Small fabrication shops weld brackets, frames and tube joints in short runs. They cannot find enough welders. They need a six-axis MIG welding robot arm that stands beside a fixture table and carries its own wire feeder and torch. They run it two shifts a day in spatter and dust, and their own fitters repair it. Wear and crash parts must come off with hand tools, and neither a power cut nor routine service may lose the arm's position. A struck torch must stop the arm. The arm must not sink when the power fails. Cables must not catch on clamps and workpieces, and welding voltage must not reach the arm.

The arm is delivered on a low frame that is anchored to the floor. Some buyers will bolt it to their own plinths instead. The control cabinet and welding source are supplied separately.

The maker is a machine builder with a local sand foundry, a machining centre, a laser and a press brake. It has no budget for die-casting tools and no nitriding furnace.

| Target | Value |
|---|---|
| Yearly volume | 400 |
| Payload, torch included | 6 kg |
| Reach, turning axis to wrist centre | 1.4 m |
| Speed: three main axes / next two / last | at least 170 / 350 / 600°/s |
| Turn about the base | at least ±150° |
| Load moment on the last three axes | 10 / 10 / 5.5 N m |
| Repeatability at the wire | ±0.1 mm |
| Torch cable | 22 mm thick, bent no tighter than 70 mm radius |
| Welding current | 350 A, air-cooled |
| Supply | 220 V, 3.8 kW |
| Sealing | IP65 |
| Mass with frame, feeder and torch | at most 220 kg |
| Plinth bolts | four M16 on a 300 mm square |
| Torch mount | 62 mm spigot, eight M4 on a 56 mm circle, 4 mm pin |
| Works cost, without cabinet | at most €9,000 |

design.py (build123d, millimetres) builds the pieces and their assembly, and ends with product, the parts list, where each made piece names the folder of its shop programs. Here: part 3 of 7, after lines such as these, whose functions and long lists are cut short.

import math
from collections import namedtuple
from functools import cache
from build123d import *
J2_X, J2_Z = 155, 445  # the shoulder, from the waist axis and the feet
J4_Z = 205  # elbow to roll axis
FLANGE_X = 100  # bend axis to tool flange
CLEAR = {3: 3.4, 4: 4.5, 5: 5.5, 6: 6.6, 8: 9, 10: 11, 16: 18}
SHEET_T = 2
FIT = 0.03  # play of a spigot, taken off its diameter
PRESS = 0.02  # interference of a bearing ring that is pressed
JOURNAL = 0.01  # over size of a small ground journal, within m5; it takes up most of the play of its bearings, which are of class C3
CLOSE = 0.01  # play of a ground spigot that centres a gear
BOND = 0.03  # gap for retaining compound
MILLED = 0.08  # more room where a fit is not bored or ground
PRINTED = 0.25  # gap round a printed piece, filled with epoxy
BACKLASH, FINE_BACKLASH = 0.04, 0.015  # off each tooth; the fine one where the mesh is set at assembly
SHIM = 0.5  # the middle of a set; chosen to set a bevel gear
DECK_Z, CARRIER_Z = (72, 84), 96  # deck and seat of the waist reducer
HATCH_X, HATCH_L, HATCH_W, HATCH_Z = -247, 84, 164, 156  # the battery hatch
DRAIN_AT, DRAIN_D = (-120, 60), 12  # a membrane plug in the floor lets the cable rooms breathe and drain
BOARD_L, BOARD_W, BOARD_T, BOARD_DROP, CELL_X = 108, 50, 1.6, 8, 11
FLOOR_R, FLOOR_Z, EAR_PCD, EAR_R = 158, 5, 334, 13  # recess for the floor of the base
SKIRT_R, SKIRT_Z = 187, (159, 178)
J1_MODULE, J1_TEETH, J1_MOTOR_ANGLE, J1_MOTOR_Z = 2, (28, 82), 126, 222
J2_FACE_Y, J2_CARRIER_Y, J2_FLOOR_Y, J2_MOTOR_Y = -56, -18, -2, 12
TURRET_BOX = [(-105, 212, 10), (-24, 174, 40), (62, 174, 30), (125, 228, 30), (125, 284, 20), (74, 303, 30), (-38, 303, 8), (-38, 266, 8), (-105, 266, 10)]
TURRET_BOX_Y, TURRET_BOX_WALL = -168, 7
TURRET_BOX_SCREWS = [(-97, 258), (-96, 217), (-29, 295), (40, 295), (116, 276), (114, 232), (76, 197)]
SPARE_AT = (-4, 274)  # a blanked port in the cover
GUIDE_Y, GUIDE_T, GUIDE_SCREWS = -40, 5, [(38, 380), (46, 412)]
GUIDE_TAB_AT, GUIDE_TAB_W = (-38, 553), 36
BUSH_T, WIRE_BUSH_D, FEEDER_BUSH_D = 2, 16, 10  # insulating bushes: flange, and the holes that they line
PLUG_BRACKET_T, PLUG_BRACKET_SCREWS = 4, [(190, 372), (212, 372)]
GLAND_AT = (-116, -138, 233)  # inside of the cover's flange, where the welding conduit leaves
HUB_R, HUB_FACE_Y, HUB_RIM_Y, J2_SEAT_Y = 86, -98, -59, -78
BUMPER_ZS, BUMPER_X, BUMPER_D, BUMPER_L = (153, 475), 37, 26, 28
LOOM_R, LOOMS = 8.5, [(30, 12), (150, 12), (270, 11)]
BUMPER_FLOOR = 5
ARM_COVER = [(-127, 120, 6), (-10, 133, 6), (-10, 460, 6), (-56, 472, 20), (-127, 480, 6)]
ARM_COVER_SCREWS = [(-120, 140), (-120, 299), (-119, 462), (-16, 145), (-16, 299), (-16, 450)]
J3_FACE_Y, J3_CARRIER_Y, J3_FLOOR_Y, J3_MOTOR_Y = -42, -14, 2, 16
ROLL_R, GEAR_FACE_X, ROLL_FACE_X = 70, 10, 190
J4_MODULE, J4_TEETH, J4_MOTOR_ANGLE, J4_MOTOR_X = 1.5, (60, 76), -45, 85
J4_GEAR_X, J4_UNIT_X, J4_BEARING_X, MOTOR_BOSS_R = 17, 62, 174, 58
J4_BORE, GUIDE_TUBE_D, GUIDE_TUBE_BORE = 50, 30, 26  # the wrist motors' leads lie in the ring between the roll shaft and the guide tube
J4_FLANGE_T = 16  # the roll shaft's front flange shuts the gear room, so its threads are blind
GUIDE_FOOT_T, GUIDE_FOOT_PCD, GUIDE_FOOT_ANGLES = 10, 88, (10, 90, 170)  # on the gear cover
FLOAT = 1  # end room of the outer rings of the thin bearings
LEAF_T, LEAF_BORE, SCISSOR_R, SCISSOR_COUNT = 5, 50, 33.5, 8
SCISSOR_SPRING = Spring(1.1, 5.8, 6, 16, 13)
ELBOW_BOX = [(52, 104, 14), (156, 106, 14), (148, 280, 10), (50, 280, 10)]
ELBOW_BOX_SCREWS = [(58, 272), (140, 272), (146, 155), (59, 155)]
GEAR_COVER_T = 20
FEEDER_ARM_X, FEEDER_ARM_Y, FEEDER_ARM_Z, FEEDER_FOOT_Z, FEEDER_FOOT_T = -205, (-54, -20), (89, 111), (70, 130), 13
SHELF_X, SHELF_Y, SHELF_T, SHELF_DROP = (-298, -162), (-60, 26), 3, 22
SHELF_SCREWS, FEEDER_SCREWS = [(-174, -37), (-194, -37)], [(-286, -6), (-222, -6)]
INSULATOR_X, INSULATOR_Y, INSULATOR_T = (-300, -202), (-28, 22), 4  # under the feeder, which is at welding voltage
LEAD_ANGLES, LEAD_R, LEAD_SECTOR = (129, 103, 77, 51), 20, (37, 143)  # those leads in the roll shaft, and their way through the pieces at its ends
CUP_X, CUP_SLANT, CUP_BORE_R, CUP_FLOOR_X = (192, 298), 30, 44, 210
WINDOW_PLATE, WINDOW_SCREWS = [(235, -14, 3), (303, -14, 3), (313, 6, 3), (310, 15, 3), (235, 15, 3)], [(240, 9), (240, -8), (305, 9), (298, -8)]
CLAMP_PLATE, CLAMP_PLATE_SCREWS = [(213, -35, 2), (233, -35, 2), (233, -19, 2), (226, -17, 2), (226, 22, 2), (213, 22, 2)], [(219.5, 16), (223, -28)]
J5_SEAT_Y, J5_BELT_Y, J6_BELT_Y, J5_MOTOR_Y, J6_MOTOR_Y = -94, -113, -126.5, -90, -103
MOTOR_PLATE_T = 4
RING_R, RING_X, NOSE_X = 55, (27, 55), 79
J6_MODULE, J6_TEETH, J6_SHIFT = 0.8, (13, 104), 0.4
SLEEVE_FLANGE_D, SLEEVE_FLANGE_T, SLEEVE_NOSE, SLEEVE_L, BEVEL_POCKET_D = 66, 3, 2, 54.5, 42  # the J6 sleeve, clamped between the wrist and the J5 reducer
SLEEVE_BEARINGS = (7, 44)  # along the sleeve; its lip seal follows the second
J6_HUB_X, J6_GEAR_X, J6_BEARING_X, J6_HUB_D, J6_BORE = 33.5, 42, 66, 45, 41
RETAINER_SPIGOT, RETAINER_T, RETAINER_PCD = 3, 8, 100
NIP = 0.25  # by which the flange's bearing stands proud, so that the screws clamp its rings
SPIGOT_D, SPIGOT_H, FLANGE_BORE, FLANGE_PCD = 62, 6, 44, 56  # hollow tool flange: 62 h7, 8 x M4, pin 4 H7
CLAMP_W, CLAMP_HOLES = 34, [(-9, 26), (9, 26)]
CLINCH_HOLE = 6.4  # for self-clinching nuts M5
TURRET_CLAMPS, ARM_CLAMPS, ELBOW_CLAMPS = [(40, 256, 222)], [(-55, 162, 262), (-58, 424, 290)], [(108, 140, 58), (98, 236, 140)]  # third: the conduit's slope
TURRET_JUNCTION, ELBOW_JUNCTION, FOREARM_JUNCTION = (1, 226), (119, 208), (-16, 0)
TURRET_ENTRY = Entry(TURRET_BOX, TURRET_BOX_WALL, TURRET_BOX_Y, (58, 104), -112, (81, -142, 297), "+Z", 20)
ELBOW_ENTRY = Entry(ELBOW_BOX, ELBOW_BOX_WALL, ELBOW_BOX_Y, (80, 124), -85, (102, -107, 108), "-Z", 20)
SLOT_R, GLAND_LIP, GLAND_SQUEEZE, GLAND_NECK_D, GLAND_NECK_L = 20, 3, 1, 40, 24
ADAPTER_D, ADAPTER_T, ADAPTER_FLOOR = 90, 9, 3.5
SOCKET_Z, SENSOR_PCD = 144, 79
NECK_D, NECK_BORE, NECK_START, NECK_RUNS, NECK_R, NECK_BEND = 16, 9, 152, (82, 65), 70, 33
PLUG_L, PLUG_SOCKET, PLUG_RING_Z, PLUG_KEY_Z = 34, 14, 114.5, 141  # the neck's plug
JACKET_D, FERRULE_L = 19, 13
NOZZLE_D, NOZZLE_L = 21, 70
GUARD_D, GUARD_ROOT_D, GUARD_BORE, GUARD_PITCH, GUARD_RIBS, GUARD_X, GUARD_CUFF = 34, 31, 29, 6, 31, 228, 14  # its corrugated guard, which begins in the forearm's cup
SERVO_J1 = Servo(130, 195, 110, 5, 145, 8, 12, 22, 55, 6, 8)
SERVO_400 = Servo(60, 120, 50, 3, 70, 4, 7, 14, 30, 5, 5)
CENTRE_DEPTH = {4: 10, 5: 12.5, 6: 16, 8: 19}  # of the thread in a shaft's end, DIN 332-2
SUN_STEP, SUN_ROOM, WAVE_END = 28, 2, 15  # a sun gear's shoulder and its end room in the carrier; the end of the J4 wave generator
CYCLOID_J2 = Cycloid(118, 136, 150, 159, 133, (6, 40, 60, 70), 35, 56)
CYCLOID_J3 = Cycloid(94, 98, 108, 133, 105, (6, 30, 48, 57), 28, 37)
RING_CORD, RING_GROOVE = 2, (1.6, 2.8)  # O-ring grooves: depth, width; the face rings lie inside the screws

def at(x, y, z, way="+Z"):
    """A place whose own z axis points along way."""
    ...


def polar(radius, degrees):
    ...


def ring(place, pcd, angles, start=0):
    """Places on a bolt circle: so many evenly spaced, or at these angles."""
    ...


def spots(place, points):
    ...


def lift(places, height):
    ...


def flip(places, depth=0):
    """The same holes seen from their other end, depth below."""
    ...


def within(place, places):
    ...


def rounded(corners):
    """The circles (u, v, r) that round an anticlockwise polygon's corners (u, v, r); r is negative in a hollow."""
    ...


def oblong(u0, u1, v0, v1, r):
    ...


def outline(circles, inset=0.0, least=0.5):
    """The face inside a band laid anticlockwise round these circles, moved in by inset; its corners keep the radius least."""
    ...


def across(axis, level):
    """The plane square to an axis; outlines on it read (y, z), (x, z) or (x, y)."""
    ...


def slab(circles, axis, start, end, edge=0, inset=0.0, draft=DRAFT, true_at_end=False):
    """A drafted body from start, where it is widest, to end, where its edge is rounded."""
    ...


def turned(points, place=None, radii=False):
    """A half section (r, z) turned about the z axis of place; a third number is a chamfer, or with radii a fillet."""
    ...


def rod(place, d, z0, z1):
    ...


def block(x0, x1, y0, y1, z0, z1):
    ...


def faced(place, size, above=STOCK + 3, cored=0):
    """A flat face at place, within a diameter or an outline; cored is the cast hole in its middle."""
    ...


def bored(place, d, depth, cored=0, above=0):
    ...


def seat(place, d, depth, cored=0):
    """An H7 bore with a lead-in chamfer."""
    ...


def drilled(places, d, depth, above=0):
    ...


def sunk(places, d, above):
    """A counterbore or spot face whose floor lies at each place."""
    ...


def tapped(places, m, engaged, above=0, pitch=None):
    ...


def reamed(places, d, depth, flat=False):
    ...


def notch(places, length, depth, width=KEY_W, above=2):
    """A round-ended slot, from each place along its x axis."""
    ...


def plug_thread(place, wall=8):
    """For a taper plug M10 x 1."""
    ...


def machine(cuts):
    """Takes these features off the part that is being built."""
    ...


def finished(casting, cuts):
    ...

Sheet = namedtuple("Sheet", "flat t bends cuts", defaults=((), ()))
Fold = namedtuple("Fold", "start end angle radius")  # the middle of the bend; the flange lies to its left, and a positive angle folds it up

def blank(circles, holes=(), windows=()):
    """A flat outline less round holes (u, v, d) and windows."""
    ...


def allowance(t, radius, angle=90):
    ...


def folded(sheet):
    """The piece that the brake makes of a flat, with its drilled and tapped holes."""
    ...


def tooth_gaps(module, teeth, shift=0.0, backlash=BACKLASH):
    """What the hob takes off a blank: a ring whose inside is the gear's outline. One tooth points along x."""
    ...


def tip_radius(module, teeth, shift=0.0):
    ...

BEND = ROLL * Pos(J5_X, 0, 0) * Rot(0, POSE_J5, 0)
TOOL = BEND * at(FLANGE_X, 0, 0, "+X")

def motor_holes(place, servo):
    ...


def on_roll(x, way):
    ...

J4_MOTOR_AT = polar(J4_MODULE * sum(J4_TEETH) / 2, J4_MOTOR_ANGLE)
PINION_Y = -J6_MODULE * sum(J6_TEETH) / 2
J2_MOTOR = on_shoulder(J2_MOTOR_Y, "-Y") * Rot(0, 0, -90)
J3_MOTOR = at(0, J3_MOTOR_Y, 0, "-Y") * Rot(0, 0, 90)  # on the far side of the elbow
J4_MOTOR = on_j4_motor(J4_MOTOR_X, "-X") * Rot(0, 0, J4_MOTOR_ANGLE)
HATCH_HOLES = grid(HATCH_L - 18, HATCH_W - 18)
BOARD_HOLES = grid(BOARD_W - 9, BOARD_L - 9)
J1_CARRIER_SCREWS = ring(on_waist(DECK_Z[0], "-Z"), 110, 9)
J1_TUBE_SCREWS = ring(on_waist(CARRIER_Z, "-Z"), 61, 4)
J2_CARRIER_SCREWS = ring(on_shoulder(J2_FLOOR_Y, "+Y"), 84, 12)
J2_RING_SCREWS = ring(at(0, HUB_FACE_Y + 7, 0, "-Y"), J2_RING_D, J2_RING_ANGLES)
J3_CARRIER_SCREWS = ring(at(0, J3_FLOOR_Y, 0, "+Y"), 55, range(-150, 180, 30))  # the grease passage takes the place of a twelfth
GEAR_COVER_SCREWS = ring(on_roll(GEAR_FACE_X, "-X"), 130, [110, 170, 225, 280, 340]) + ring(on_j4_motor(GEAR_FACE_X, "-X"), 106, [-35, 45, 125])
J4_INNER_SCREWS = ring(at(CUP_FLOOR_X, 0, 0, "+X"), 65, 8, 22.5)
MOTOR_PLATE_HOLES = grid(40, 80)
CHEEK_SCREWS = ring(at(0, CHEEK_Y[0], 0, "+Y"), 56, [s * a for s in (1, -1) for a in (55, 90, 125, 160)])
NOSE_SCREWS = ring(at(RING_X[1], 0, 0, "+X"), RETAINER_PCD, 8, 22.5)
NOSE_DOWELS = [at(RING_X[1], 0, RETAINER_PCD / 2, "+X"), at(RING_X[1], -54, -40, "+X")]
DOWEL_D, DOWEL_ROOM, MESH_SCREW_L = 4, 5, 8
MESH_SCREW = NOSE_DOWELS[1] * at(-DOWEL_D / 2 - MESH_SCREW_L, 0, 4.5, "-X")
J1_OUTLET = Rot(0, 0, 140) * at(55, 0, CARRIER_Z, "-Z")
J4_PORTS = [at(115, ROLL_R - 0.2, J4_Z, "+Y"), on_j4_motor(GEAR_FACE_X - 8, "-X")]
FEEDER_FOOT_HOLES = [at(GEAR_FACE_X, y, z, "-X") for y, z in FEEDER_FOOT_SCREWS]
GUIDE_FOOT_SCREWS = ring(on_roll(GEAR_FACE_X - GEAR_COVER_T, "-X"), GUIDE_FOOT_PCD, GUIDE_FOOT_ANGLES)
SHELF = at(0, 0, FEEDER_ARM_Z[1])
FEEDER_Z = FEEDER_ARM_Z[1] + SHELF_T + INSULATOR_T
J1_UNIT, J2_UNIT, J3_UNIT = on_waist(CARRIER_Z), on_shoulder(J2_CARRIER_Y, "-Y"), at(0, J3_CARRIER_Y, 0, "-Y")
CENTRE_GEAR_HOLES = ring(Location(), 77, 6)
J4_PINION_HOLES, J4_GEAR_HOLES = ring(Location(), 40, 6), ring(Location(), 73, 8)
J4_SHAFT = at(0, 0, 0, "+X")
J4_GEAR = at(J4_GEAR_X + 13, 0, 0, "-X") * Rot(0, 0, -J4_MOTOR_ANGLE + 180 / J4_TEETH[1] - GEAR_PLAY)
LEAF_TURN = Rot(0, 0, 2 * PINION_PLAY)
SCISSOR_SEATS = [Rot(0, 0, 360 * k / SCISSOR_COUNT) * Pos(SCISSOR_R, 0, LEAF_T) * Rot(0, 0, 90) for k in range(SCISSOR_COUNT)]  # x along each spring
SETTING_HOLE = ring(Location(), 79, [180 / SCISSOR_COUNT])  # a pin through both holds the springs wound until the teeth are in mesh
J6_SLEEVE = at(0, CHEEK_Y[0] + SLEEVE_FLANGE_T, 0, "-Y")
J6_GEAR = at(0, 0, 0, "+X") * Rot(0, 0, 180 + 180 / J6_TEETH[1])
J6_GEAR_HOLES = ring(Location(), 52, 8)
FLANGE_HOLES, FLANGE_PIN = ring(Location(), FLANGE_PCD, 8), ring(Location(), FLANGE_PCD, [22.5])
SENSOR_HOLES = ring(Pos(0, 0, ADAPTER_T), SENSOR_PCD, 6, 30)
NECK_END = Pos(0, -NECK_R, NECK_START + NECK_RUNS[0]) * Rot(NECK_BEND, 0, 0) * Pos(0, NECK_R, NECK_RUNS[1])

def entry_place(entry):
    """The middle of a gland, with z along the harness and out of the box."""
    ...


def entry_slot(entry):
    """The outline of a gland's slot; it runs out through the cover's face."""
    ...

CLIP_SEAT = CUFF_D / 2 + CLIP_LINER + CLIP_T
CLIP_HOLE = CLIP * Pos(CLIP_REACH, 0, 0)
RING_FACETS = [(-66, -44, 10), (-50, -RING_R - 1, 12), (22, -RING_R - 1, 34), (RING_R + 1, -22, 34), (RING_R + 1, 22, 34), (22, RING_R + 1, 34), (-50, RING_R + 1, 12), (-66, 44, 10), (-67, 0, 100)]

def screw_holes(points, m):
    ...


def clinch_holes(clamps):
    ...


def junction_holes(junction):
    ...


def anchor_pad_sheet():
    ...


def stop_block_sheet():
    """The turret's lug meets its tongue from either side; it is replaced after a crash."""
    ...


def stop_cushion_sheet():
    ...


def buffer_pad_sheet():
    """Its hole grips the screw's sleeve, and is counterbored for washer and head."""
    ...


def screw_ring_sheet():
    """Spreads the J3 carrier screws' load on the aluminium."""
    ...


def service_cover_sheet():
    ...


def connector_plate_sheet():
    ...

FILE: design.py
def base_floor_sheet():
    with BuildSketch() as flat:
        Circle(FLOOR_R - 0.6)
        with PolarLocations(EAR_PCD / 2, 4, 45):
            Circle(EAR_R - 0.6)
            Circle(CLEAR[4] / 2, mode=Mode.SUBTRACT)
        fillet(flat.face().outer_wire().vertices().filter_by(lambda v: abs(math.hypot(v.X, v.Y) - FLOOR_R) < 1 and abs(v.Y) > 1), 1)
        with Locations(DRAIN_AT):
            Circle(DRAIN_D / 2, mode=Mode.SUBTRACT)
    return Sheet(flat.face(), SHEET_T)


def battery_lid_sheet():
    return Sheet(blank(oblong(-HATCH_L / 2, HATCH_L / 2, -HATCH_W / 2, HATCH_W / 2, 10), screw_holes(HATCH_HOLES, 4)), SHEET_T, (),
                 [drilled(spots(Pos(0, 0, SHEET_T), BOARD_HOLES), 4.2, SHEET_T + 1)])


def turret_cover_sheet():
    """Its rear end is bent round the box and carries the gland of the welding conduit."""
    low, zone = TURRET_BOX[0][1] + 3, allowance(SHEET_T, SHEET_T)
    start, top = GLAND_AT[0] + SHEET_T, TURRET_BOX[-1][1]
    reach = lambda y: start - zone - (y - TURRET_BOX_Y - SHEET_T)
    corners = [(reach(-112), low, 5), (-104, low, 10), (-30, SKIRT_Z[1] + 5, 40), (68, SKIRT_Z[1] + 5, 20), *TURRET_BOX[3:8], (reach(-160), top, 2), (reach(-160), top + 34, 5), (reach(-112), top + 34, 5)]
    holes = screw_holes(TURRET_BOX_SCREWS, 5) + screw_holes(junction_holes(TURRET_JUNCTION), 4) + [(reach(GLAND_AT[1]), GLAND_AT[2], 25.2), (*SPARE_AT, 12.5)]
    return Sheet(blank(rounded(corners), holes), SHEET_T, [Fold((start - zone / 2, low), (start - zone / 2, top), -90, SHEET_T)], [clinch_holes(TURRET_CLAMPS)])


def wire_guide_sheet():
    """A plate that leans back from the shoulder; its tab holds the coupling of the wire conduit."""
    zone, tab = allowance(GUIDE_T, GUIDE_T), Pos(*GUIDE_TAB_AT) * Rot(0, 0, 45)
    on_tab = lambda u, v: tuple((tab * Pos(u, v)).position)[:2]
    start, half = -2 * GUIDE_T, GUIDE_TAB_W / 2
    corners = [(26, 366, 8), (54, 366, 8), (56, 440, 20), (*on_tab(half, -40), 20), (*on_tab(half, start + zone + 36), 8), (*on_tab(-half, start + zone + 36), 8), (*on_tab(-half, -18), 3),
               (-72, 524, 3), (-90, 550, 3), (-123, 526, 3), (-37, 440, 20)]
    holes = screw_holes(GUIDE_SCREWS, 6) + [(*on_tab(0, start + zone + 22 - GUIDE_T), WIRE_BUSH_D)]
    return Sheet(blank(rounded(corners), holes), GUIDE_T, [Fold(on_tab(-half, start + zone / 2), on_tab(half, start + zone / 2), -90, GUIDE_T)])


def plug_bracket_sheet():
    """Guards the leads under the shoulder motor."""
    (x0, z), (x1, _) = PLUG_BRACKET_SCREWS
    holes = [((x0 + x1) / 2 + u, -z + v, 5) for u in (-8, 8) for v in (60, 100)]
    return Sheet(blank(oblong(x0 - 8, x1 + 8, -z - 7, -z + 112, 4), holes), PLUG_BRACKET_T, [Fold((x0 - 8, -z + 12), (x1 + 8, -z + 12), 90, PLUG_BRACKET_T)],
                 [drilled([Pos(x, -z, PLUG_BRACKET_T) for x in (x0, x1)], CLEAR[5], PLUG_BRACKET_T + 1)])


def harness_cover_sheet():
    return Sheet(blank(rounded(ARM_COVER), screw_holes(ARM_COVER_SCREWS, 5)), SHEET_T, (), [clinch_holes(ARM_CLAMPS)])


def elbow_cover_sheet():
    return Sheet(blank(rounded(ELBOW_BOX), screw_holes(ELBOW_BOX_SCREWS, 5) + screw_holes(junction_holes(ELBOW_JUNCTION), 4)), SHEET_T, (), [clinch_holes(ELBOW_CLAMPS)])


def clamp_bracket_sheet():
    zone, start = allowance(SHEET_T, SHEET_T), CLIP_SEAT + 2 * SHEET_T
    flat = blank(oblong(-CLAMP_W / 2, CLAMP_W / 2, start - zone - 24, CLAMP_HOLES[0][1] + 8, 4), screw_holes(CLAMP_HOLES, 5))
    return Sheet(flat, SHEET_T, [Fold((CLAMP_W / 2, start - zone / 2), (-CLAMP_W / 2, start - zone / 2), 90, SHEET_T)], [drilled([CLIP_HOLE], CLINCH_HOLE, SHEET_T + 1)])


def feeder_shelf_sheet():
    (x0, x1), (y0, y1), zone = SHELF_X, SHELF_Y, allowance(SHELF_T, SHELF_T)
    near, far, leg = y0 + 2 * SHELF_T - zone / 2, y1 - 2 * SHELF_T + zone / 2, zone / 2 + SHELF_DROP - 2 * SHELF_T
    flat = blank(oblong(x0, x1, near - leg, far + leg, 5), screw_holes(SHELF_SCREWS, 6) + [(*p, FEEDER_BUSH_D) for p in FEEDER_SCREWS])
    return Sheet(flat, SHELF_T, [Fold((x1, near), (x0, near), -90, SHELF_T), Fold((x0, far), (x1, far), -90, SHELF_T)])


def window_plate_sheet():
    return Sheet(blank(rounded(WINDOW_PLATE), screw_holes(WINDOW_SCREWS, 3)), SHEET_T)


def index_plate_sheet():
    return Sheet(blank(rounded(CLAMP_PLATE), screw_holes(CLAMP_PLATE_SCREWS, 3)), SHEET_T)

def motor_plate_sheet():
    """Slides in its slots to tension the belt."""
    slots = [[(u - 2, v, CLEAR[4] / 2), (u + 2, v, CLEAR[4] / 2)] for u, v in MOTOR_PLATE_HOLES]
    return Sheet(blank(oblong(-32, 32, -46, 46, 6), [(0, 0, SERVO_400.spigot + 0.3)], slots), MOTOR_PLATE_T, (),
                 [tapped(motor_holes(Pos(0, 0, MOTOR_PLATE_T), SERVO_400), 4, MOTOR_PLATE_T)])


def make_anchor_pad():
    return folded(anchor_pad_sheet())


def make_stop_block():
    return folded(stop_block_sheet())


def make_stop_cushion():
    return folded(stop_cushion_sheet())


def make_buffer_pad():
    return folded(buffer_pad_sheet())


def make_screw_ring():
    return folded(screw_ring_sheet())


def make_service_cover():
    return folded(service_cover_sheet())


def make_connector_plate():
    return folded(connector_plate_sheet())


def make_base_floor():
    return folded(base_floor_sheet())


def make_battery_lid():
    return folded(battery_lid_sheet())


def make_turret_cover():
    return folded(turret_cover_sheet())


def make_wire_guide():
    return folded(wire_guide_sheet())


def make_plug_bracket():
    return folded(plug_bracket_sheet())


def make_harness_cover():
    return folded(harness_cover_sheet())


def make_elbow_cover():
    return folded(elbow_cover_sheet())


def make_clamp_bracket():
    return folded(clamp_bracket_sheet())


def make_feeder_shelf():
    return folded(feeder_shelf_sheet())


def make_window_plate():
    return folded(window_plate_sheet())


def make_index_plate():
    return folded(index_plate_sheet())


def make_motor_plate():
    return folded(motor_plate_sheet())


def feeder_insulator_cuts():
    return [drilled(spots(at(0, 0, FEEDER_Z), FEEDER_SCREWS), FEEDER_BUSH_D, INSULATOR_T + 1)]


def make_feeder_insulator():
    return finished(block(*INSULATOR_X, *INSULATOR_Y, FEEDER_Z - INSULATOR_T, FEEDER_Z), feeder_insulator_cuts())


def make_battery_board():
    # under the battery lid
    with BuildPart() as board:
        with BuildSketch():
            Rectangle(BOARD_W, BOARD_L)
            with Locations(*BOARD_HOLES):
                Circle(1.6, mode=Mode.SUBTRACT)
            with Locations((CELL_X + 6, 23.25), (CELL_X - 6, -23.25)):  # for the cell holder
                Circle(1.3, mode=Mode.SUBTRACT)
        extrude(amount=BOARD_T)
    return board.part


# ================================================================ turned pieces: half sections (r, z, chamfer)
def shaft(d):
    """The radius of a spigot or journal that slides into a bore of d."""
    return (d - FIT) / 2


CABLE_TUBE = [(20.5, -6, 1), (36, -6, 0.5), (36, 0, 0.5), (shaft(45), 0), (shaft(45), 128, 1), (20.5, 128, 0.3)]
WAIST_LINER = [(19, -10, 2.5), (25, -10, 0.5), (25, -6), (20.5 - PRINTED, -6), (20.5 - PRINTED, 132, 0.3), (19, 132, 0.5)]
CENTRE_GEAR_BLANK = [(32, 0, 0.5), (tip_radius(J1_MODULE, J1_TEETH[1]), 0), (tip_radius(J1_MODULE, J1_TEETH[1]), 16), (70, 16, 1), (70, 8, 1), (32, 8, 0.5)]
J1_PINION_BLANK = [(11, 0, 0.5), (tip_radius(J1_MODULE, J1_TEETH[0]), 0), (tip_radius(J1_MODULE, J1_TEETH[0]), 20), (21, 20), (21, 36, 1), (11, 36, 0.5)]
J4_PINION_R = tip_radius(J4_MODULE, J4_TEETH[0])
J4_PINION_BLANK = [(12, 0, 0.5), (shaft(LEAF_BORE), 0, 0.3), (shaft(LEAF_BORE), LEAF_T), (J4_PINION_R, LEAF_T), (J4_PINION_R, 13), (12, 13, 0.5)]
J4_LEAF_BLANK = [(LEAF_BORE / 2, 0.05, 0.3), (J4_PINION_R, 0.05), (J4_PINION_R, LEAF_T - 0.05), (LEAF_BORE / 2, LEAF_T - 0.05, 0.5)]
J4_GEAR_BLANK = [(31, 0, 0.5), (tip_radius(J4_MODULE, J4_TEETH[1]), 0), (tip_radius(J4_MODULE, J4_TEETH[1]), 13), (31, 13, 0.5)]
J4_SHAFT_BLANK = [(J4_BORE / 2, -12, 1), (30 + PRESS / 2, -12, 1), (30 + PRESS / 2, GEAR_FACE_X + FLOAT), (shaft(62), GEAR_FACE_X + FLOAT, 0.3), (shaft(62), J4_GEAR_X + 13), (42, J4_GEAR_X + 13, 0.5), (42, J4_GEAR_X + 22),
                  (29, J4_GEAR_X + 22), (29, J4_BEARING_X - J4_FLANGE_T), (37.5, J4_BEARING_X - J4_FLANGE_T), (37.5, J4_BEARING_X, 1), (shaft(55), J4_BEARING_X), (shaft(55), J4_BEARING_X + 21, 0.5), (J4_BORE / 2, J4_BEARING_X + 21, 1)]
GUIDE_R, GUIDE_FOOT_X, COLLAR_X, COLLAR_NOSE_R = GUIDE_TUBE_D / 2, GEAR_FACE_X - GEAR_COVER_T, J4_BEARING_X + 21.5, GUARD_BORE / 2 - 0.1
GUIDE_BACK_X = GUIDE_FOOT_X - GUIDE_FOOT_T
GUIDE_TUBE_X = (GUIDE_BACK_X + 2, CUP_FLOOR_X - 4)
GUIDE_FOOT = [(GUIDE_TUBE_BORE / 2, GUIDE_BACK_X, 1), (47.5, GUIDE_BACK_X, 0.5), (47.5, GUIDE_FOOT_X), (40.5, GUIDE_FOOT_X), (40.5, GUIDE_FOOT_X - 5), (GUIDE_R + 3, GUIDE_FOOT_X - 5),
              (GUIDE_R + 3, GUIDE_FOOT_X + 4, 0.5), (GUIDE_R + PRINTED, GUIDE_FOOT_X + 4, 0.5), (GUIDE_R + PRINTED, GUIDE_TUBE_X[0]), (GUIDE_TUBE_BORE / 2, GUIDE_TUBE_X[0])]
GUARD_BEAD_X = GUARD_X + GUARD_CUFF / 2
LEAD_COLLAR = [(GUIDE_R + PRINTED, COLLAR_X, 1), (27.5 - PRINTED, COLLAR_X, 0.5), (27.5 - PRINTED, J4_BEARING_X + 25, 0.5), (J4_BORE / 2 - PRINTED, J4_BEARING_X + 25), (J4_BORE / 2 - PRINTED, CUP_FLOOR_X, 0.5),
               (GUARD_D / 2 - 1, CUP_FLOOR_X), (GUARD_D / 2 - 1, GUARD_X), (COLLAR_NOSE_R, GUARD_X), (COLLAR_NOSE_R, GUARD_BEAD_X - 1.5), (COLLAR_NOSE_R + 0.6, GUARD_BEAD_X - 1), (COLLAR_NOSE_R + 0.6, GUARD_BEAD_X),
               (COLLAR_NOSE_R - 0.3, GUARD_BEAD_X + 4), (GUIDE_TUBE_BORE / 2, GUARD_BEAD_X + 4), (GUIDE_TUBE_BORE / 2, CUP_FLOOR_X - 2, 0.5), (GUIDE_R + PRINTED, CUP_FLOOR_X - 2)]
SLEEVE_SEAT_R, JOURNAL_R = (16 + BOND) / 2, (8 + JOURNAL) / 2
J6_SLEEVE_BLANK = [(SLEEVE_SEAT_R, -SLEEVE_NOSE, 0.5), (BEVEL_POCKET_D / 2 - 0.1, -SLEEVE_NOSE, 0.3), (BEVEL_POCKET_D / 2 - 0.1, 0), (shaft(SLEEVE_FLANGE_D), 0, 0.5), (shaft(SLEEVE_FLANGE_D), SLEEVE_FLANGE_T, 0.3),
                   (shaft(44), SLEEVE_FLANGE_T), (shaft(44), SLEEVE_FLANGE_T + 2.5, 0.5), (10, SLEEVE_FLANGE_T + 2.5), (10, SLEEVE_L, 0.5), (SLEEVE_SEAT_R, SLEEVE_L, 0.3),
                   (SLEEVE_SEAT_R, SLEEVE_BEARINGS[1]), (7, SLEEVE_BEARINGS[1]), (7, SLEEVE_BEARINGS[0] + 5), (SLEEVE_SEAT_R, SLEEVE_BEARINGS[0] + 5)]
J6_SHAFT_END = PINION_Y - J6_BELT_Y + 6
J6_SHAFT_TIP = 9  # stands proud of the bevel pinion, for the anvil of the press
J6_SHAFT_BLANK = [(0, J6_SHAFT_TIP), (shaft(6), J6_SHAFT_TIP, 0.4), (shaft(6), PINION_Y + 72 - SHIM), (JOURNAL_R, PINION_Y + 72 - SHIM, 0.2), (JOURNAL_R, J6_SHAFT_END, 0.5), (0, J6_SHAFT_END)]
J6_PINION_R = tip_radius(J6_MODULE, J6_TEETH[0], J6_SHIFT)
J6_PINION_BLANK = [(0, 7), (JOURNAL_R, 7, 0.5), (JOURNAL_R, J6_GEAR_X - 1), (J6_PINION_R, J6_GEAR_X - 1), (J6_PINION_R, J6_GEAR_X + 11), (0, J6_GEAR_X + 11)]
J6_GEAR_R = tip_radius(J6_MODULE, J6_TEETH[1], -J6_SHIFT)
J6_GEAR_BLANK = [(J6_BORE / 2, J6_HUB_X, 0.3), (J6_HUB_D / 2, J6_HUB_X, 0.8), (J6_HUB_D / 2, J6_GEAR_X), (J6_GEAR_R, J6_GEAR_X), (J6_GEAR_R, J6_GEAR_X + 10), (34, J6_GEAR_X + 10, 1),
                 (34, J6_BEARING_X, 0.5), (30, J6_BEARING_X, 0.5), (30, J6_BEARING_X - 4), (J6_BORE / 2, J6_BEARING_X - 4, 0.5)]
LINER_BLANK = [(20.5, 23.5, 0.7), (22, 23.5, 0.5), (22, J6_HUB_X), (J6_BORE / 2 + 0.05, J6_HUB_X), (J6_BORE / 2 + 0.05, J6_BEARING_X - 4.5, 0.4), (17, J6_BEARING_X - 4.5, 0.6), (17, 42), (18, 32)]
RETAINER_BLANK = [(39, 0), (shaft(90 - MILLED), 0, 0.3), (shaft(90 - MILLED), RETAINER_SPIGOT), (RING_R - 0.3, RETAINER_SPIGOT, 0.3), (RING_R - 0.3, RETAINER_T, 0.5), (41, RETAINER_T, 0.5), (41, 1), (39, 1)]
FLANGE_BACK = J6_BEARING_X - 4 + 2 * NIP - FLANGE_X
FLANGE_BLANK = [(FLANGE_BORE / 2, FLANGE_BACK, 0.5), ((60 - CLOSE) / 2, FLANGE_BACK, 0.5), ((60 - CLOSE) / 2, NOSE_X - FLANGE_X),
                (35, NOSE_X - FLANGE_X, 1), (35, -12), (44, -12, 0.5), (44, -SPIGOT_H, 1),
                (shaft(SPIGOT_D), -SPIGOT_H), (shaft(SPIGOT_D), 0, 0.5), (FLANGE_BORE / 2, 0, 0.5)]
ADAPTER_BLANK = [((SPIGOT_D + MILLED) / 2, -5, 0.5), (ADAPTER_D / 2, -5, 1), (ADAPTER_D / 2, ADAPTER_T, 1), (FLANGE_BORE / 2, ADAPTER_T, 0.5), (FLANGE_BORE / 2, 0, 0.5), ((SPIGOT_D + MILLED) / 2, 0)]
PLUG_GROOVE = (PLUG_RING_Z - RING_GROOVE[1] / 2, PLUG_RING_Z + RING_GROOVE[1] / 2)
NECK_PLUG_BLANK = [(3, SOCKET_Z - PLUG_L, 0.5), (shaft(16), SOCKET_Z - PLUG_L, 1), (shaft(16), PLUG_GROOVE[0]), (6.5, PLUG_GROOVE[0]), (6.5, PLUG_GROOVE[1]), (shaft(16), PLUG_GROOVE[1]),
                   (shaft(16), SOCKET_Z), (10, SOCKET_Z, 0.3), (10, NECK_START + PLUG_SOCKET, 0.5), (NECK_D / 2 + 0.05, NECK_START + PLUG_SOCKET), (NECK_D / 2 + 0.05, NECK_START), (3, NECK_START)]
FERRULE_BLANK = [(JACKET_D / 2 - 0.1, -FERRULE_L, 0.4), (NOZZLE_D / 2, -FERRULE_L, 0.3), (NOZZLE_D / 2, 0, 0.3), (JACKET_D / 2 - 0.1, 0)]
TIP_HOLDER_BLANK = [(2.5, -10), (5, -10, 0.8), (5, -2), (4.2, -2), (4.2, 0), (7, 0, 0.3), (7, 14, 0.8), (5.5, 14), (5.5, 45, 0.5), (3, 45), (3, 34), (2.5, 34)]
INSULATOR_BLANK = [(7, 0), (NOZZLE_D / 2, 0, 0.3), (NOZZLE_D / 2, 2), (9, 2), (9, 12, 0.6), (7, 12)]
NOZZLE_SEAM = (23, 25)
NOZZLE_BLANK = [(9, 2), (NOZZLE_D / 2, 2), (NOZZLE_D / 2, NOZZLE_SEAM[0]), (9.7, NOZZLE_SEAM[0]), (9.7, NOZZLE_SEAM[1]), (10, NOZZLE_SEAM[1]), (10, 2 + NOZZLE_L, 0.5), (8, 2 + NOZZLE_L, 0.5),
                (8, 31), (8.5, 29), (8.5, 15), (9, 15)]
BUMPER_BLANK = [(4.35, 0), (BUMPER_D / 2, 0), (BUMPER_D / 2 - 1, BUMPER_L, 2), (6.7, BUMPER_L), (6.2, BUMPER_FLOOR), (4.35, BUMPER_FLOOR)]


def cross_hole(z, d, r, turn=0):
    return drilled([Rot(0, 0, turn) * at(r, 0, z, "+X")], d, 2 * r + 1)


def flat_on(z0, z1, r, turn=0):
    """A flat for a set screw or a spanner, r from the axis."""
    return faced(Rot(0, 0, turn) * at(r, 0, 0, "+X"), oblong(-12, 12, z0, z1, 3.5), above=2)


def gear(section, module, teeth, z0, z1, cuts=(), shift=0.0, backlash=BACKLASH):
    with BuildPart() as wheel:
        add(turned(section))
        extrude(Pos(0, 0, z0) * tooth_gaps(module, teeth, shift, backlash), z1 - z0, dir=(0, 0, 1), mode=Mode.SUBTRACT)
        machine(cuts)
    return wheel.part


def cable_tube_cuts():
    return [drilled(ring(at(0, 0, -6, "-Z"), 61, 4), CLEAR[4], 7)]


def make_cable_tube():
    return finished(turned(CABLE_TUBE), cable_tube_cuts())


def make_waist_liner():
    """Keeps the looms off the steel of the cable tube and off both its rims."""
    return turned(WAIST_LINER)


def centre_gear_cuts():
    return [drilled(lift(CENTRE_GEAR_HOLES, 8), CLEAR[5], 9)]


def make_centre_gear():
    return gear(CENTRE_GEAR_BLANK, J1_MODULE, J1_TEETH[1], 0, 16, centre_gear_cuts())


def keyway(servo):
    """Width of the motor shaft's DIN 6885 key, and how far its keyway in a hub reaches from the axis."""
    return servo.key, servo.shaft / 2 + 0.4 * servo.key + 0.4


def j1_pinion_cuts():
    return [tapped([at(21, 0, 28, "+X")], 6, 8)]


def make_j1_pinion():
    width, reach = keyway(SERVO_J1)
    with BuildPart() as pinion:
        add(gear(J1_PINION_BLANK, J1_MODULE, J1_TEETH[0], 0, 20, j1_pinion_cuts()))
        add(block(0, reach, -width / 2, width / 2, 0, 36), mode=Mode.SUBTRACT)
    return pinion.part


def spring_pockets(seats):
    """Half a spring lies in each; the cross slot gives it a square end to press on, and the other end leaves it its free length."""
    end = -SCISSOR_SPRING.fitted / 2
    return [notch([p * Pos(end + 3.5, 0, 0) for p in seats], SCISSOR_SPRING.free - 4, 3, width=6, above=0),
            notch([p * Pos(end + 1.5, -3, 0) * Rot(0, 0, 90) for p in seats], 6, 3, above=0)]


def j4_pinion_cuts():
    return [drilled(flip(J4_PINION_HOLES), CLEAR[5], 14), drilled(flip(SETTING_HOLE, -LEAF_T), 3, 14 - LEAF_T), *spring_pockets(flip(SCISSOR_SEATS))]


def make_j4_pinion():
    return gear(J4_PINION_BLANK, J4_MODULE, J4_TEETH[0], LEAF_T, 13, j4_pinion_cuts())


def j4_pinion_leaf_cuts():
    return [drilled(lift(SETTING_HOLE, LEAF_T), 3, LEAF_T + 1), *spring_pockets([LEAF_TURN.inverse() * p * Rot(0, 0, 180) for p in SCISSOR_SEATS])]


def make_j4_pinion_leaf():
    """Turns on the pinion's hub, shut in by the reducer's face."""
    return gear(J4_LEAF_BLANK, J4_MODULE, J4_TEETH[0], 0, LEAF_T, j4_pinion_leaf_cuts())


def make_scissor_spring():
    return tube(SCISSOR_SPRING.outer - 2 * SCISSOR_SPRING.wire, SCISSOR_SPRING.outer, SCISSOR_SPRING.fitted, 0)


def j4_gear_cuts():
    return [drilled(lift(J4_GEAR_HOLES, 13), CLEAR[4], 14)]


def make_j4_gear():
    return gear(J4_GEAR_BLANK, J4_MODULE, J4_TEETH[1], 0, 13, j4_gear_cuts())


def j4_shaft_cuts():
    own = J4_SHAFT.inverse()
    return [tapped(within(own * J4_GEAR, J4_GEAR_HOLES), 4, 9), tapped(within(own, lift(J4_INNER_SCREWS, J4_BEARING_X - CUP_FLOOR_X)), 5, 9)]


def make_j4_shaft():
    return finished(turned(J4_SHAFT_BLANK), j4_shaft_cuts())


def with_lead_way(section, cuts=()):
    """A turned piece, less the sector that the wrist motors' leads and their plugs pass."""
    first, last = LEAD_SECTOR
    with BuildPart() as piece:
        add(turned(section))
        with BuildSketch(Plane.XZ.rotated((0, 0, first))):
            with Locations((GUIDE_TUBE_BORE / 2 - 1, section[0][1] - 1)):
                Rectangle(J4_BORE, J4_BORE, align=Align.MIN)
        revolve(axis=Axis.Z, revolution_arc=last - first, mode=Mode.SUBTRACT)
        machine(cuts)
    return piece.part


def make_guide_tube():
    """Parts the torch cable from the wrist motors' leads in the roll shaft. It goes in after them, and rests in the lead collar."""
    return turned([(r, x) for r, ends in ((GUIDE_R, GUIDE_TUBE_X), (GUIDE_TUBE_BORE / 2, GUIDE_TUBE_X[::-1])) for x in ends])


def make_guide_foot():
    """Holds the guide tube's rear end on the gear cover."""
    holes = within(on_roll(0, "+X").inverse(), lift(GUIDE_FOOT_SCREWS, GUIDE_FOOT_T))
    return with_lead_way(GUIDE_FOOT, [drilled(holes, CLEAR[3], GUIDE_FOOT_T + 1)])


def make_lead_collar():
    """Steadies the guide tube's front end in the forearm, and carries the torch cable's guard."""
    return with_lead_way(LEAD_COLLAR)


def j6_sleeve_cuts():
    return [drilled(within(J6_SLEEVE.inverse(), lift(CHEEK_SCREWS, SLEEVE_FLANGE_T)), CLEAR[4], SLEEVE_FLANGE_T + 1)]


def make_j6_sleeve():
    """The wrist's screws pass through its flange and clamp it."""
    return finished(turned(J6_SLEEVE_BLANK), j6_sleeve_cuts())


def j6_shaft_cuts():
    return [cross_hole(20.5, 2, 3), flat_on(J6_SHAFT_END - 11, J6_SHAFT_END + 5, 3.5)]


def make_j6_shaft():
    return finished(turned(J6_SHAFT_BLANK), j6_shaft_cuts())


def j6_pinion_cuts():
    return [cross_hole(15, 2.5, 4)]


def make_j6_pinion():
    return gear(J6_PINION_BLANK, J6_MODULE, J6_TEETH[0], J6_GEAR_X - 1, J6_GEAR_X + 11, j6_pinion_cuts(), J6_SHIFT, FINE_BACKLASH)


def j6_gear_cuts():
    heads = flip(lift(J6_GEAR_HOLES, J6_GEAR_X + 6))
    return [sunk(heads, 6, 6), drilled(heads, CLEAR[3], J6_BEARING_X - J6_GEAR_X - 9)]


def make_j6_gear():
    return gear(J6_GEAR_BLANK, J6_MODULE, J6_TEETH[1], J6_GEAR_X, J6_GEAR_X + 10, j6_gear_cuts(), -J6_SHIFT, FINE_BACKLASH)


def make_cable_liner():
    """A bell mouth that guards the torch cable where it enters the wrist."""
    return turned(LINER_BLANK)


def bearing_retainer_cuts():
    front = Pos(0, 0, RETAINER_T)
    return [drilled(ring(front, RETAINER_PCD, 8, 22.5), CLEAR[4], RETAINER_T - RETAINER_SPIGOT + 1), notch([front * Pos(46, 0, 0)], 10, 2, above=0)]


def make_bearing_retainer():
    """Clamps the outer ring of the flange's bearing and carries its seal."""
    return finished(turned(RETAINER_BLANK), bearing_retainer_cuts())


def tool_flange_cuts():
    back = within((BEND.inverse() * TOOL).inverse() * J6_GEAR, flip(lift(J6_GEAR_HOLES, FLANGE_X + FLANGE_BACK)))
    return [tapped(FLANGE_HOLES, 4, 8.6), reamed(FLANGE_PIN, 4, 8), notch([Pos(42.5, 0, -SPIGOT_H)], 4, 7, above=0), tapped(back, 3, 6)]


def make_tool_flange():
    return finished(turned(FLANGE_BLANK), tool_flange_cuts())


def torch_adapter_cuts():
    """It insulates the torch from the robot: no screw or pin touches both."""
    heads = lift(FLANGE_HOLES, ADAPTER_FLOOR)
    return [sunk(heads, 8, ADAPTER_T - ADAPTER_FLOOR), drilled(heads, CLEAR[4], 6), drilled(lift(FLANGE_PIN, ADAPTER_T), 4.1, ADAPTER_T + 1), tapped(SENSOR_HOLES, 4, 8)]


def make_torch_adapter():
    return finished(turned(ADAPTER_BLANK), torch_adapter_cuts())


PLUG_KEY = at(0, 8, PLUG_KEY_Z, "+Y")


def neck_plug_cuts():
    # The key's hole has a flat floor, clear of the gas bore
    return [flat_on(SOCKET_Z - 25, SOCKET_Z - 13, 7, 90), reamed([PLUG_KEY], 3, 3, flat=True)]


def make_neck_plug():
    return finished(turned(NECK_PLUG_BLANK), neck_plug_cuts())


def neck_tube(d, bore, start):
    with BuildPart() as neck:
        with BuildLine(Plane.YZ) as path:
            first = Line((0, start), (0, NECK_START + NECK_RUNS[0]))
            JernArc(first @ 1, (0, 1), NECK_R, NECK_BEND)
            Line(*[tuple((NECK_END * Pos(0, 0, z)).position)[1:] for z in (-NECK_RUNS[1], 0)])
        with BuildSketch(Plane.XY.offset(start)):
            Circle(d / 2)
            Circle(bore / 2, mode=Mode.SUBTRACT)
        sweep(path=path.line)
    return neck.part


def make_torch_neck():
    with BuildPart() as neck:
        add(neck_tube(NECK_D, NECK_BORE, NECK_START))
        add(rod(NECK_END, 10, -12, 0), mode=Mode.SUBTRACT)  # M10 x 1
    return neck.part


def make_neck_jacket():
    return neck_tube(JACKET_D, NECK_D, NECK_START + PLUG_SOCKET)


def make_neck_ferrule():
    """Holds the jacket's end, and touches nothing live."""
    return turned(FERRULE_BLANK)


def tip_holder_cuts():
    """Two flats for a 9 mm spanner, and the gas outlets."""
    return [flat_on(15, 23, 4.5, turn) for turn in (0, 180)] + [cross_hole(27, 2, 5.5, turn) for turn in (0, 90)]


def make_tip_holder():
    return finished(turned(TIP_HOLDER_BLANK), tip_holder_cuts())


def make_nozzle_insulator():
    return turned(INSULATOR_BLANK)


def make_gas_nozzle():
    return turned(NOZZLE_BLANK)


def make_bumper():
    return turned(BUMPER_BLANK, radii=True)


def loom_holes(place, length):
    return [rod(place * Pos(*polar(LOOM_R, angle)), d, -length / 2, length / 2) for angle, d in LOOMS]


def harness_gland(entry):
    """Slides into its slot, bedded in sealant, with a lip on each side of the wall, and the cover squeezes it home.
    The looms are threaded through before they get their plugs, and a hose clamp draws the neck tight on them."""
    own, face, z = entry_place(entry).inverse(), entry.face - GLAND_SQUEEZE, entry.at[2]
    layer = lambda outer, inner: slab(rounded(entry.box), "Y", face, entry.back + 10, inset=outer, draft=0) - slab(rounded(entry.box), "Y", face, entry.back + 10, inset=inner, draft=0)
    over = lambda more: slab(entry_slot(entry), "Z", z - 25, z + 25, inset=-more, draft=0)
    with BuildPart() as gland:
        add((layer(-GLAND_LIP, entry.wall + GLAND_LIP) & over(GLAND_LIP + GLAND_SQUEEZE)).moved(own))
        add((layer(0, entry.wall) - over(GLAND_SQUEEZE)).moved(own), mode=Mode.SUBTRACT)
        add(rod(Location(), GLAND_NECK_D, -GLAND_NECK_L, 0))
        add(loom_holes(at(0, 0, 0, entry.way), 2 * GLAND_NECK_L), mode=Mode.SUBTRACT)
    return gland.part


def make_turret_gland():
    return harness_gland(TURRET_ENTRY)


def make_elbow_gland():
    return harness_gland(ELBOW_ENTRY)


# ================================================================ milled from the solid
GEAR_COVER = [(0, J4_Z, ROLL_R + 1), (J4_MOTOR_AT[0], J4_Z + J4_MOTOR_AT[1], MOTOR_BOSS_R)]
GEAR_COVER_PLATE, GEAR_COVER_BOSS, GEAR_COVER_SPIGOT = 8, 96, 3


def gear_cover_cuts():
    outer, inner = on_roll(GEAR_FACE_X - GEAR_COVER_T, "-X"), on_roll(GEAR_FACE_X + GEAR_COVER_SPIGOT, "+X")
    return [seat(inner, 78, 13), bored(inner * Pos(0, 0, -13), 72, 3), drilled(flip(GEAR_COVER_SCREWS), CLEAR[4], GEAR_COVER_PLATE + 1), seat(outer, 80, 8), plug_thread(J4_PORTS[1]),
            tapped(GUIDE_FOOT_SCREWS, 3, 6)]


def make_gear_cover():
    with BuildPart() as cover:
        extrude(across("X", GEAR_FACE_X) * outline(GEAR_COVER), GEAR_COVER_PLATE, dir=(-1, 0, 0))
        add(rod(on_roll(GEAR_FACE_X, "-X"), GEAR_COVER_BOSS, 0, GEAR_COVER_T))
        add(rod(on_roll(GEAR_FACE_X, "+X"), 121 - FIT, 0, GEAR_COVER_SPIGOT))
        machine(gear_cover_cuts())
    return cover.part


NOSE_STEP, NOSE_FACE_X = 9, NOSE_X + RETAINER_SPIGOT - NIP


def flange_housing_cuts():
    """It has a close hole for the dowel that it swings about, and room round the other."""
    front = at(NOSE_FACE_X, 0, 0, "+X")
    return [seat(front, 90, NOSE_FACE_X - J6_BEARING_X), bored(at(J6_BEARING_X, 0, 0, "+X"), 82, J6_BEARING_X - RING_X[1] + 1),
            drilled(lift(NOSE_SCREWS, NOSE_FACE_X - RING_X[1]), CLEAR[4], NOSE_FACE_X - RING_X[1] + 1), drilled(lift(NOSE_DOWELS[1:], NOSE_STEP), DOWEL_ROOM, NOSE_STEP + 1),
            reamed(flip(NOSE_DOWELS[:1]), DOWEL_D, NOSE_STEP + 1), tapped(lift([MESH_SCREW], 2), 3, MESH_SCREW_L + 2, above=1)]


def make_flange_housing():
    with BuildPart() as housing:
        extrude(across("X", RING_X[1]) * outline(rounded(RING_FACETS)), NOSE_STEP, dir=(1, 0, 0))
        add(rod(at(0, 0, 0, "+X"), 2 * RING_R, RING_X[1], NOSE_FACE_X))
        machine(flange_housing_cuts())
    return housing.part


def feeder_arm_outline():
    (z0, z1), (low, high), x = FEEDER_ARM_Z, FEEDER_FOOT_Z, GEAR_FACE_X - FEEDER_FOOT_T
    return rounded([(FEEDER_ARM_X, z0 + 6, 4), (x - 60, z0, 40), (x, z0, 6), (x, low, 1), (GEAR_FACE_X, low, 1), (GEAR_FACE_X, high, 1), (x, high, 1), (x, z1, 6), (FEEDER_ARM_X, z1, 2)])


def feeder_arm_cuts():
    return [drilled(flip(FEEDER_FOOT_HOLES), CLEAR[6], FEEDER_FOOT_T + 1), tapped(spots(SHELF, SHELF_SCREWS), 6, 9)]


def make_feeder_arm():
    with BuildPart() as arm:
        extrude(across("Y", FEEDER_ARM_Y[0]) * outline(feeder_arm_outline()), FEEDER_ARM_Y[1] - FEEDER_ARM_Y[0], dir=(0, 1, 0))
        machine(feeder_arm_cuts())
    return arm.part


# ================================================================ bought: servo motors (origin: middle of the flange, shaft along z)
def rotor_section(servo, gap=0.0):
    """Journals, magnet core, brake disc and encoder disc; with gap, the room that they turn in."""
    r, long, play = servo.shaft / 2, servo.length, gap and 0.03
    steps = [(r + play, 0.1), (0.26 * servo.frame + gap, 0.56), (r + play, 0.68), (0.3 * servo.frame + gap, 0.71), (r / 2 + gap, 0.92), (0.14 * servo.frame + gap, 0.94)]
    points, z = [], servo.spigot_h + 1
    for k, (radius, share) in enumerate(steps):
        end = -share * long + (-gap if k % 2 else gap)
        points += [(radius, z), (radius, end)]
        z = end
    return [*points, (0, z)]


def plug_places(servo):
    """The power and encoder plugs on a motor's side: (distance behind the flange, size)."""
    return [(0.6 * servo.length, 30), (0.84 * servo.length, 24)] if servo.frame > 100 else [(0.76 * servo.length, 12), (0.88 * servo.length, 10)]

@cache
def servo_case(servo):
    half, long, large = servo.frame / 2, servo.length, servo.frame > 100
    notch = servo.pcd / 2 / math.sqrt(2) - 0.9 * servo.screw - 1
    with BuildSketch() as section:
        Rectangle(servo.frame - 2, servo.frame - 2)
        with GridLocations(2 * (notch + half), 2 * (notch + half), 2, 2):
            RectangleRounded(servo.frame, servo.frame, servo.screw + 2, mode=Mode.SUBTRACT)
    with BuildPart() as case:
        with BuildSketch():
            RectangleRounded(servo.frame, servo.frame, 0.09 * servo.frame)
            with PolarLocations(servo.pcd / 2, 4, 45):
                Circle(CLEAR[servo.screw] / 2, mode=Mode.SUBTRACT)
        extrude(amount=-servo.flange_t)
        add(turned([(0, 0), (shaft(servo.spigot), 0), (shaft(servo.spigot), servo.spigot_h, 0.5), (0, servo.spigot_h)]))
        extrude(section.sketch, -0.93 * long)
        add(turned([(0, -0.9 * long), (0.36 * servo.frame, -0.9 * long), (0.34 * servo.frame, -long, 3), (0, -long)], radii=True))  # encoder cap
        if large:  # cooling ribs
            add([block(half - 4, half, y - 1.5, y + 1.5, -0.78 * long, -servo.flange_t - 4).rotate(Axis.Z, a)
                 for a in (0, 90, 180, 270) for y in range(-36, 37, 6) if y], mode=Mode.SUBTRACT)
            add([block(-half + 0.3, 4 - half, -30, 30, -0.66 * long, -0.22 * long), block(-half - 0.7, 4 - half, -22, 22, -0.6 * long, -0.28 * long)])  # name plate on its pad
        add(tube(0.42 * servo.frame, 0.5 * servo.frame, 0.8, 0).moved(Pos(0, 0, -long)), mode=Mode.SUBTRACT)  # ring round the encoder's lid
        with BuildSketch(Plane.XY.offset(-(0.8 if large else 0.62) * long)):  # joint of the brake housing
            Rectangle(servo.frame, servo.frame)
            Rectangle(servo.frame - 3.6, servo.frame - 3.6, mode=Mode.SUBTRACT)
        extrude(amount=-0.8, mode=Mode.SUBTRACT)
        for back, size in plug_places(servo):
            if large:  # round plugs with angled shells
                add([turned([(0, -6), (size / 2 - 3, -6), (size / 2 - 3, 8), (size / 2, 8), (size / 2, 22), (size / 2 - 2, 22), (size / 2 - 2, 48, 6), (0, 48)], at(half, 0, -back, "+X"), True),
                     rod(at(half + 35, 0, -back, "+Y"), size - 8, 0, 32)])
            else:
                add(block(half - 2, half + 10, -9, 9, -back - size / 2, -back + size / 2))
        add(turned([(0, servo.spigot_h + 1), *rotor_section(servo, 0.5)]), mode=Mode.SUBTRACT)
    return case.part


@cache
def servo_rotor(servo):
    width, reach = keyway(servo)
    r = shaft(servo.shaft)
    with BuildPart() as rotor:
        add(turned([(0, servo.shaft_l), (r, servo.shaft_l, 0.5), (r, servo.spigot_h + 1), *rotor_section(servo)]))
        add(slab([(0, servo.spigot_h + 4 + width, width / 2 - 0.01), (0, servo.shaft_l - width, width / 2 - 0.01)], "X", 0, reach - 0.3, draft=0))  # key
        add(blind([Pos(0, 0, servo.shaft_l)], servo.centre, CENTRE_DEPTH[servo.centre]), mode=Mode.SUBTRACT)
    return rotor.part


def keyed_bore(servo, z0, z1):
    width, reach = keyway(servo)
    return [rod(Location(), servo.shaft, z0, z1), block(0, reach, -width / 2, width / 2, z0, z1)]


# ================================================================ bought: reducers
def blind(places, m, depth):
    return [rod(p, m, -depth, 0) for p in places]


def spigot_ring(unit):
    """Bore and height of the O-ring on a cycloidal reducer's spigot."""
    return unit.spigot - 2 * RING_GROOVE[0], unit.steps[2] + 5


def cycloid_case(unit, holes):
    """The pin housing; origin: the middle of the carrier's face, z into the reducer."""
    (z0, z1, z2, z3), (depth, width), r, bore = unit.steps, RING_GROOVE, shaft(unit.spigot), unit.carrier / 2 + 0.05
    z = spigot_ring(unit)[1]
    with BuildPart() as case:
        add(turned([(bore, z0), (unit.body / 2, z0, 0.5), (unit.body / 2, z1), (unit.flange / 2, z1, 0.5), (unit.flange / 2, z2, 0.5), (r, z2), (r, z - width / 2), (unit.spigot / 2 - depth, z - width / 2),
                    (unit.spigot / 2 - depth, z + width / 2), (r, z + width / 2), (r, z3, 0.5), (bore, z3), (bore, z3 - 14), (unit.discs / 2, z3 - 14), (unit.discs / 2, z0 + 12), (bore, z0 + 12)]))
        add(holes, mode=Mode.SUBTRACT)
    return case.part


def cycloid_carrier(unit, bore, holes):
    """Carrier with the discs and cranks that it holds; the three crank ends show on its far side."""
    (z0, _, _, z3), r = unit.steps, shaft(unit.carrier)
    with BuildPart() as carrier:
        add(turned([*bore, (r, 0, 0.5), (r, z0 + 12.1), (unit.discs / 2 - 0.2, z0 + 12.1), (unit.discs / 2 - 0.2, z3 - 14.1), (r, z3 - 14.1), (r, z3 - 2), (bore[0][0], z3 - 2)][::-1]))
        for p in ring(Pos(0, 0, z3 - 2), r + bore[0][0], 3, 90):
            add(turned([(0.08 * r, -3), (0.24 * r, -3), (0.24 * r, 0), (0.08 * r, 0)], p), mode=Mode.SUBTRACT)
        add(holes, mode=Mode.SUBTRACT)
    return carrier.part


def face_groove(unit):
    r, (depth, width) = unit.face_ring / 2 + RING_CORD / 2, RING_GROOVE
    return turned([(r - width / 2, 0), (r + width / 2, 0), (r + width / 2, depth), (r - width / 2, depth)])


def sun_end(unit):
    return unit.steps[3] - 4


def input_gear(unit, servo, z0, gap):
    """The sun gear's shaft, keyed for the motor and drawn onto its shaft's end by a bolt; its teeth lie inside the reducer, gap from the motor's flange."""
    r, bore, end = unit.sleeve / 2, CLEAR[servo.centre] / 2, sun_end(unit)
    with BuildPart() as sun:
        add(turned([(bore, z0), (r, z0, 1), (r, SUN_STEP), (0.6 * r, SUN_STEP), (0.6 * r, end, 0.5), (bore, end)]))
        add(keyed_bore(servo, z0, servo.shaft_l - gap), mode=Mode.SUBTRACT)
    return sun.part


def sun_bore(unit):
    r, step = unit.sleeve / 2, SUN_STEP + SUN_ROOM
    return [(r - 2, 44), (0.6 * r + 0.05, 44), (0.6 * r + 0.05, step), (r + 0.5, step), (r + 0.5, 0)]


J2_SUN, J3_SUN, J4_WAVE = (motor * Pos(0, 0, gap) for motor, gap in ((J2_MOTOR, J2_MOTOR_Y - J2_CARRIER_Y), (J3_MOTOR, J3_MOTOR_Y - J3_CARRIER_Y), (J4_MOTOR, J4_MOTOR_X - J4_UNIT_X)))
J2_SUN_END, J3_SUN_END = J2_SUN * Pos(0, 0, sun_end(CYCLOID_J2)), J3_SUN * Pos(0, 0, sun_end(CYCLOID_J3))
J1_CARRIER_TAPS, J1_TUBE_TAPS = within(J1_UNIT.inverse(), lift(J1_CARRIER_SCREWS, DECK_Z[0] - CARRIER_Z)), within(J1_UNIT.inverse(), J1_TUBE_SCREWS)
J1_OUTLET_TAP = [J1_UNIT.inverse() * J1_OUTLET]
J2_CARRIER_TAPS = within(J2_UNIT.inverse(), lift(J2_CARRIER_SCREWS, J2_CARRIER_Y - J2_FLOOR_Y))
J2_CASE_TAPS = within(J2_UNIT.inverse() * Pos(J2_X, 0, J2_Z), lift(J2_RING_SCREWS, HUB_FACE_Y + 7 - J2_SEAT_Y))
J3_CARRIER_TAPS = within(J3_UNIT.inverse(), lift(J3_CARRIER_SCREWS, J3_CARRIER_Y - J3_FLOOR_Y))
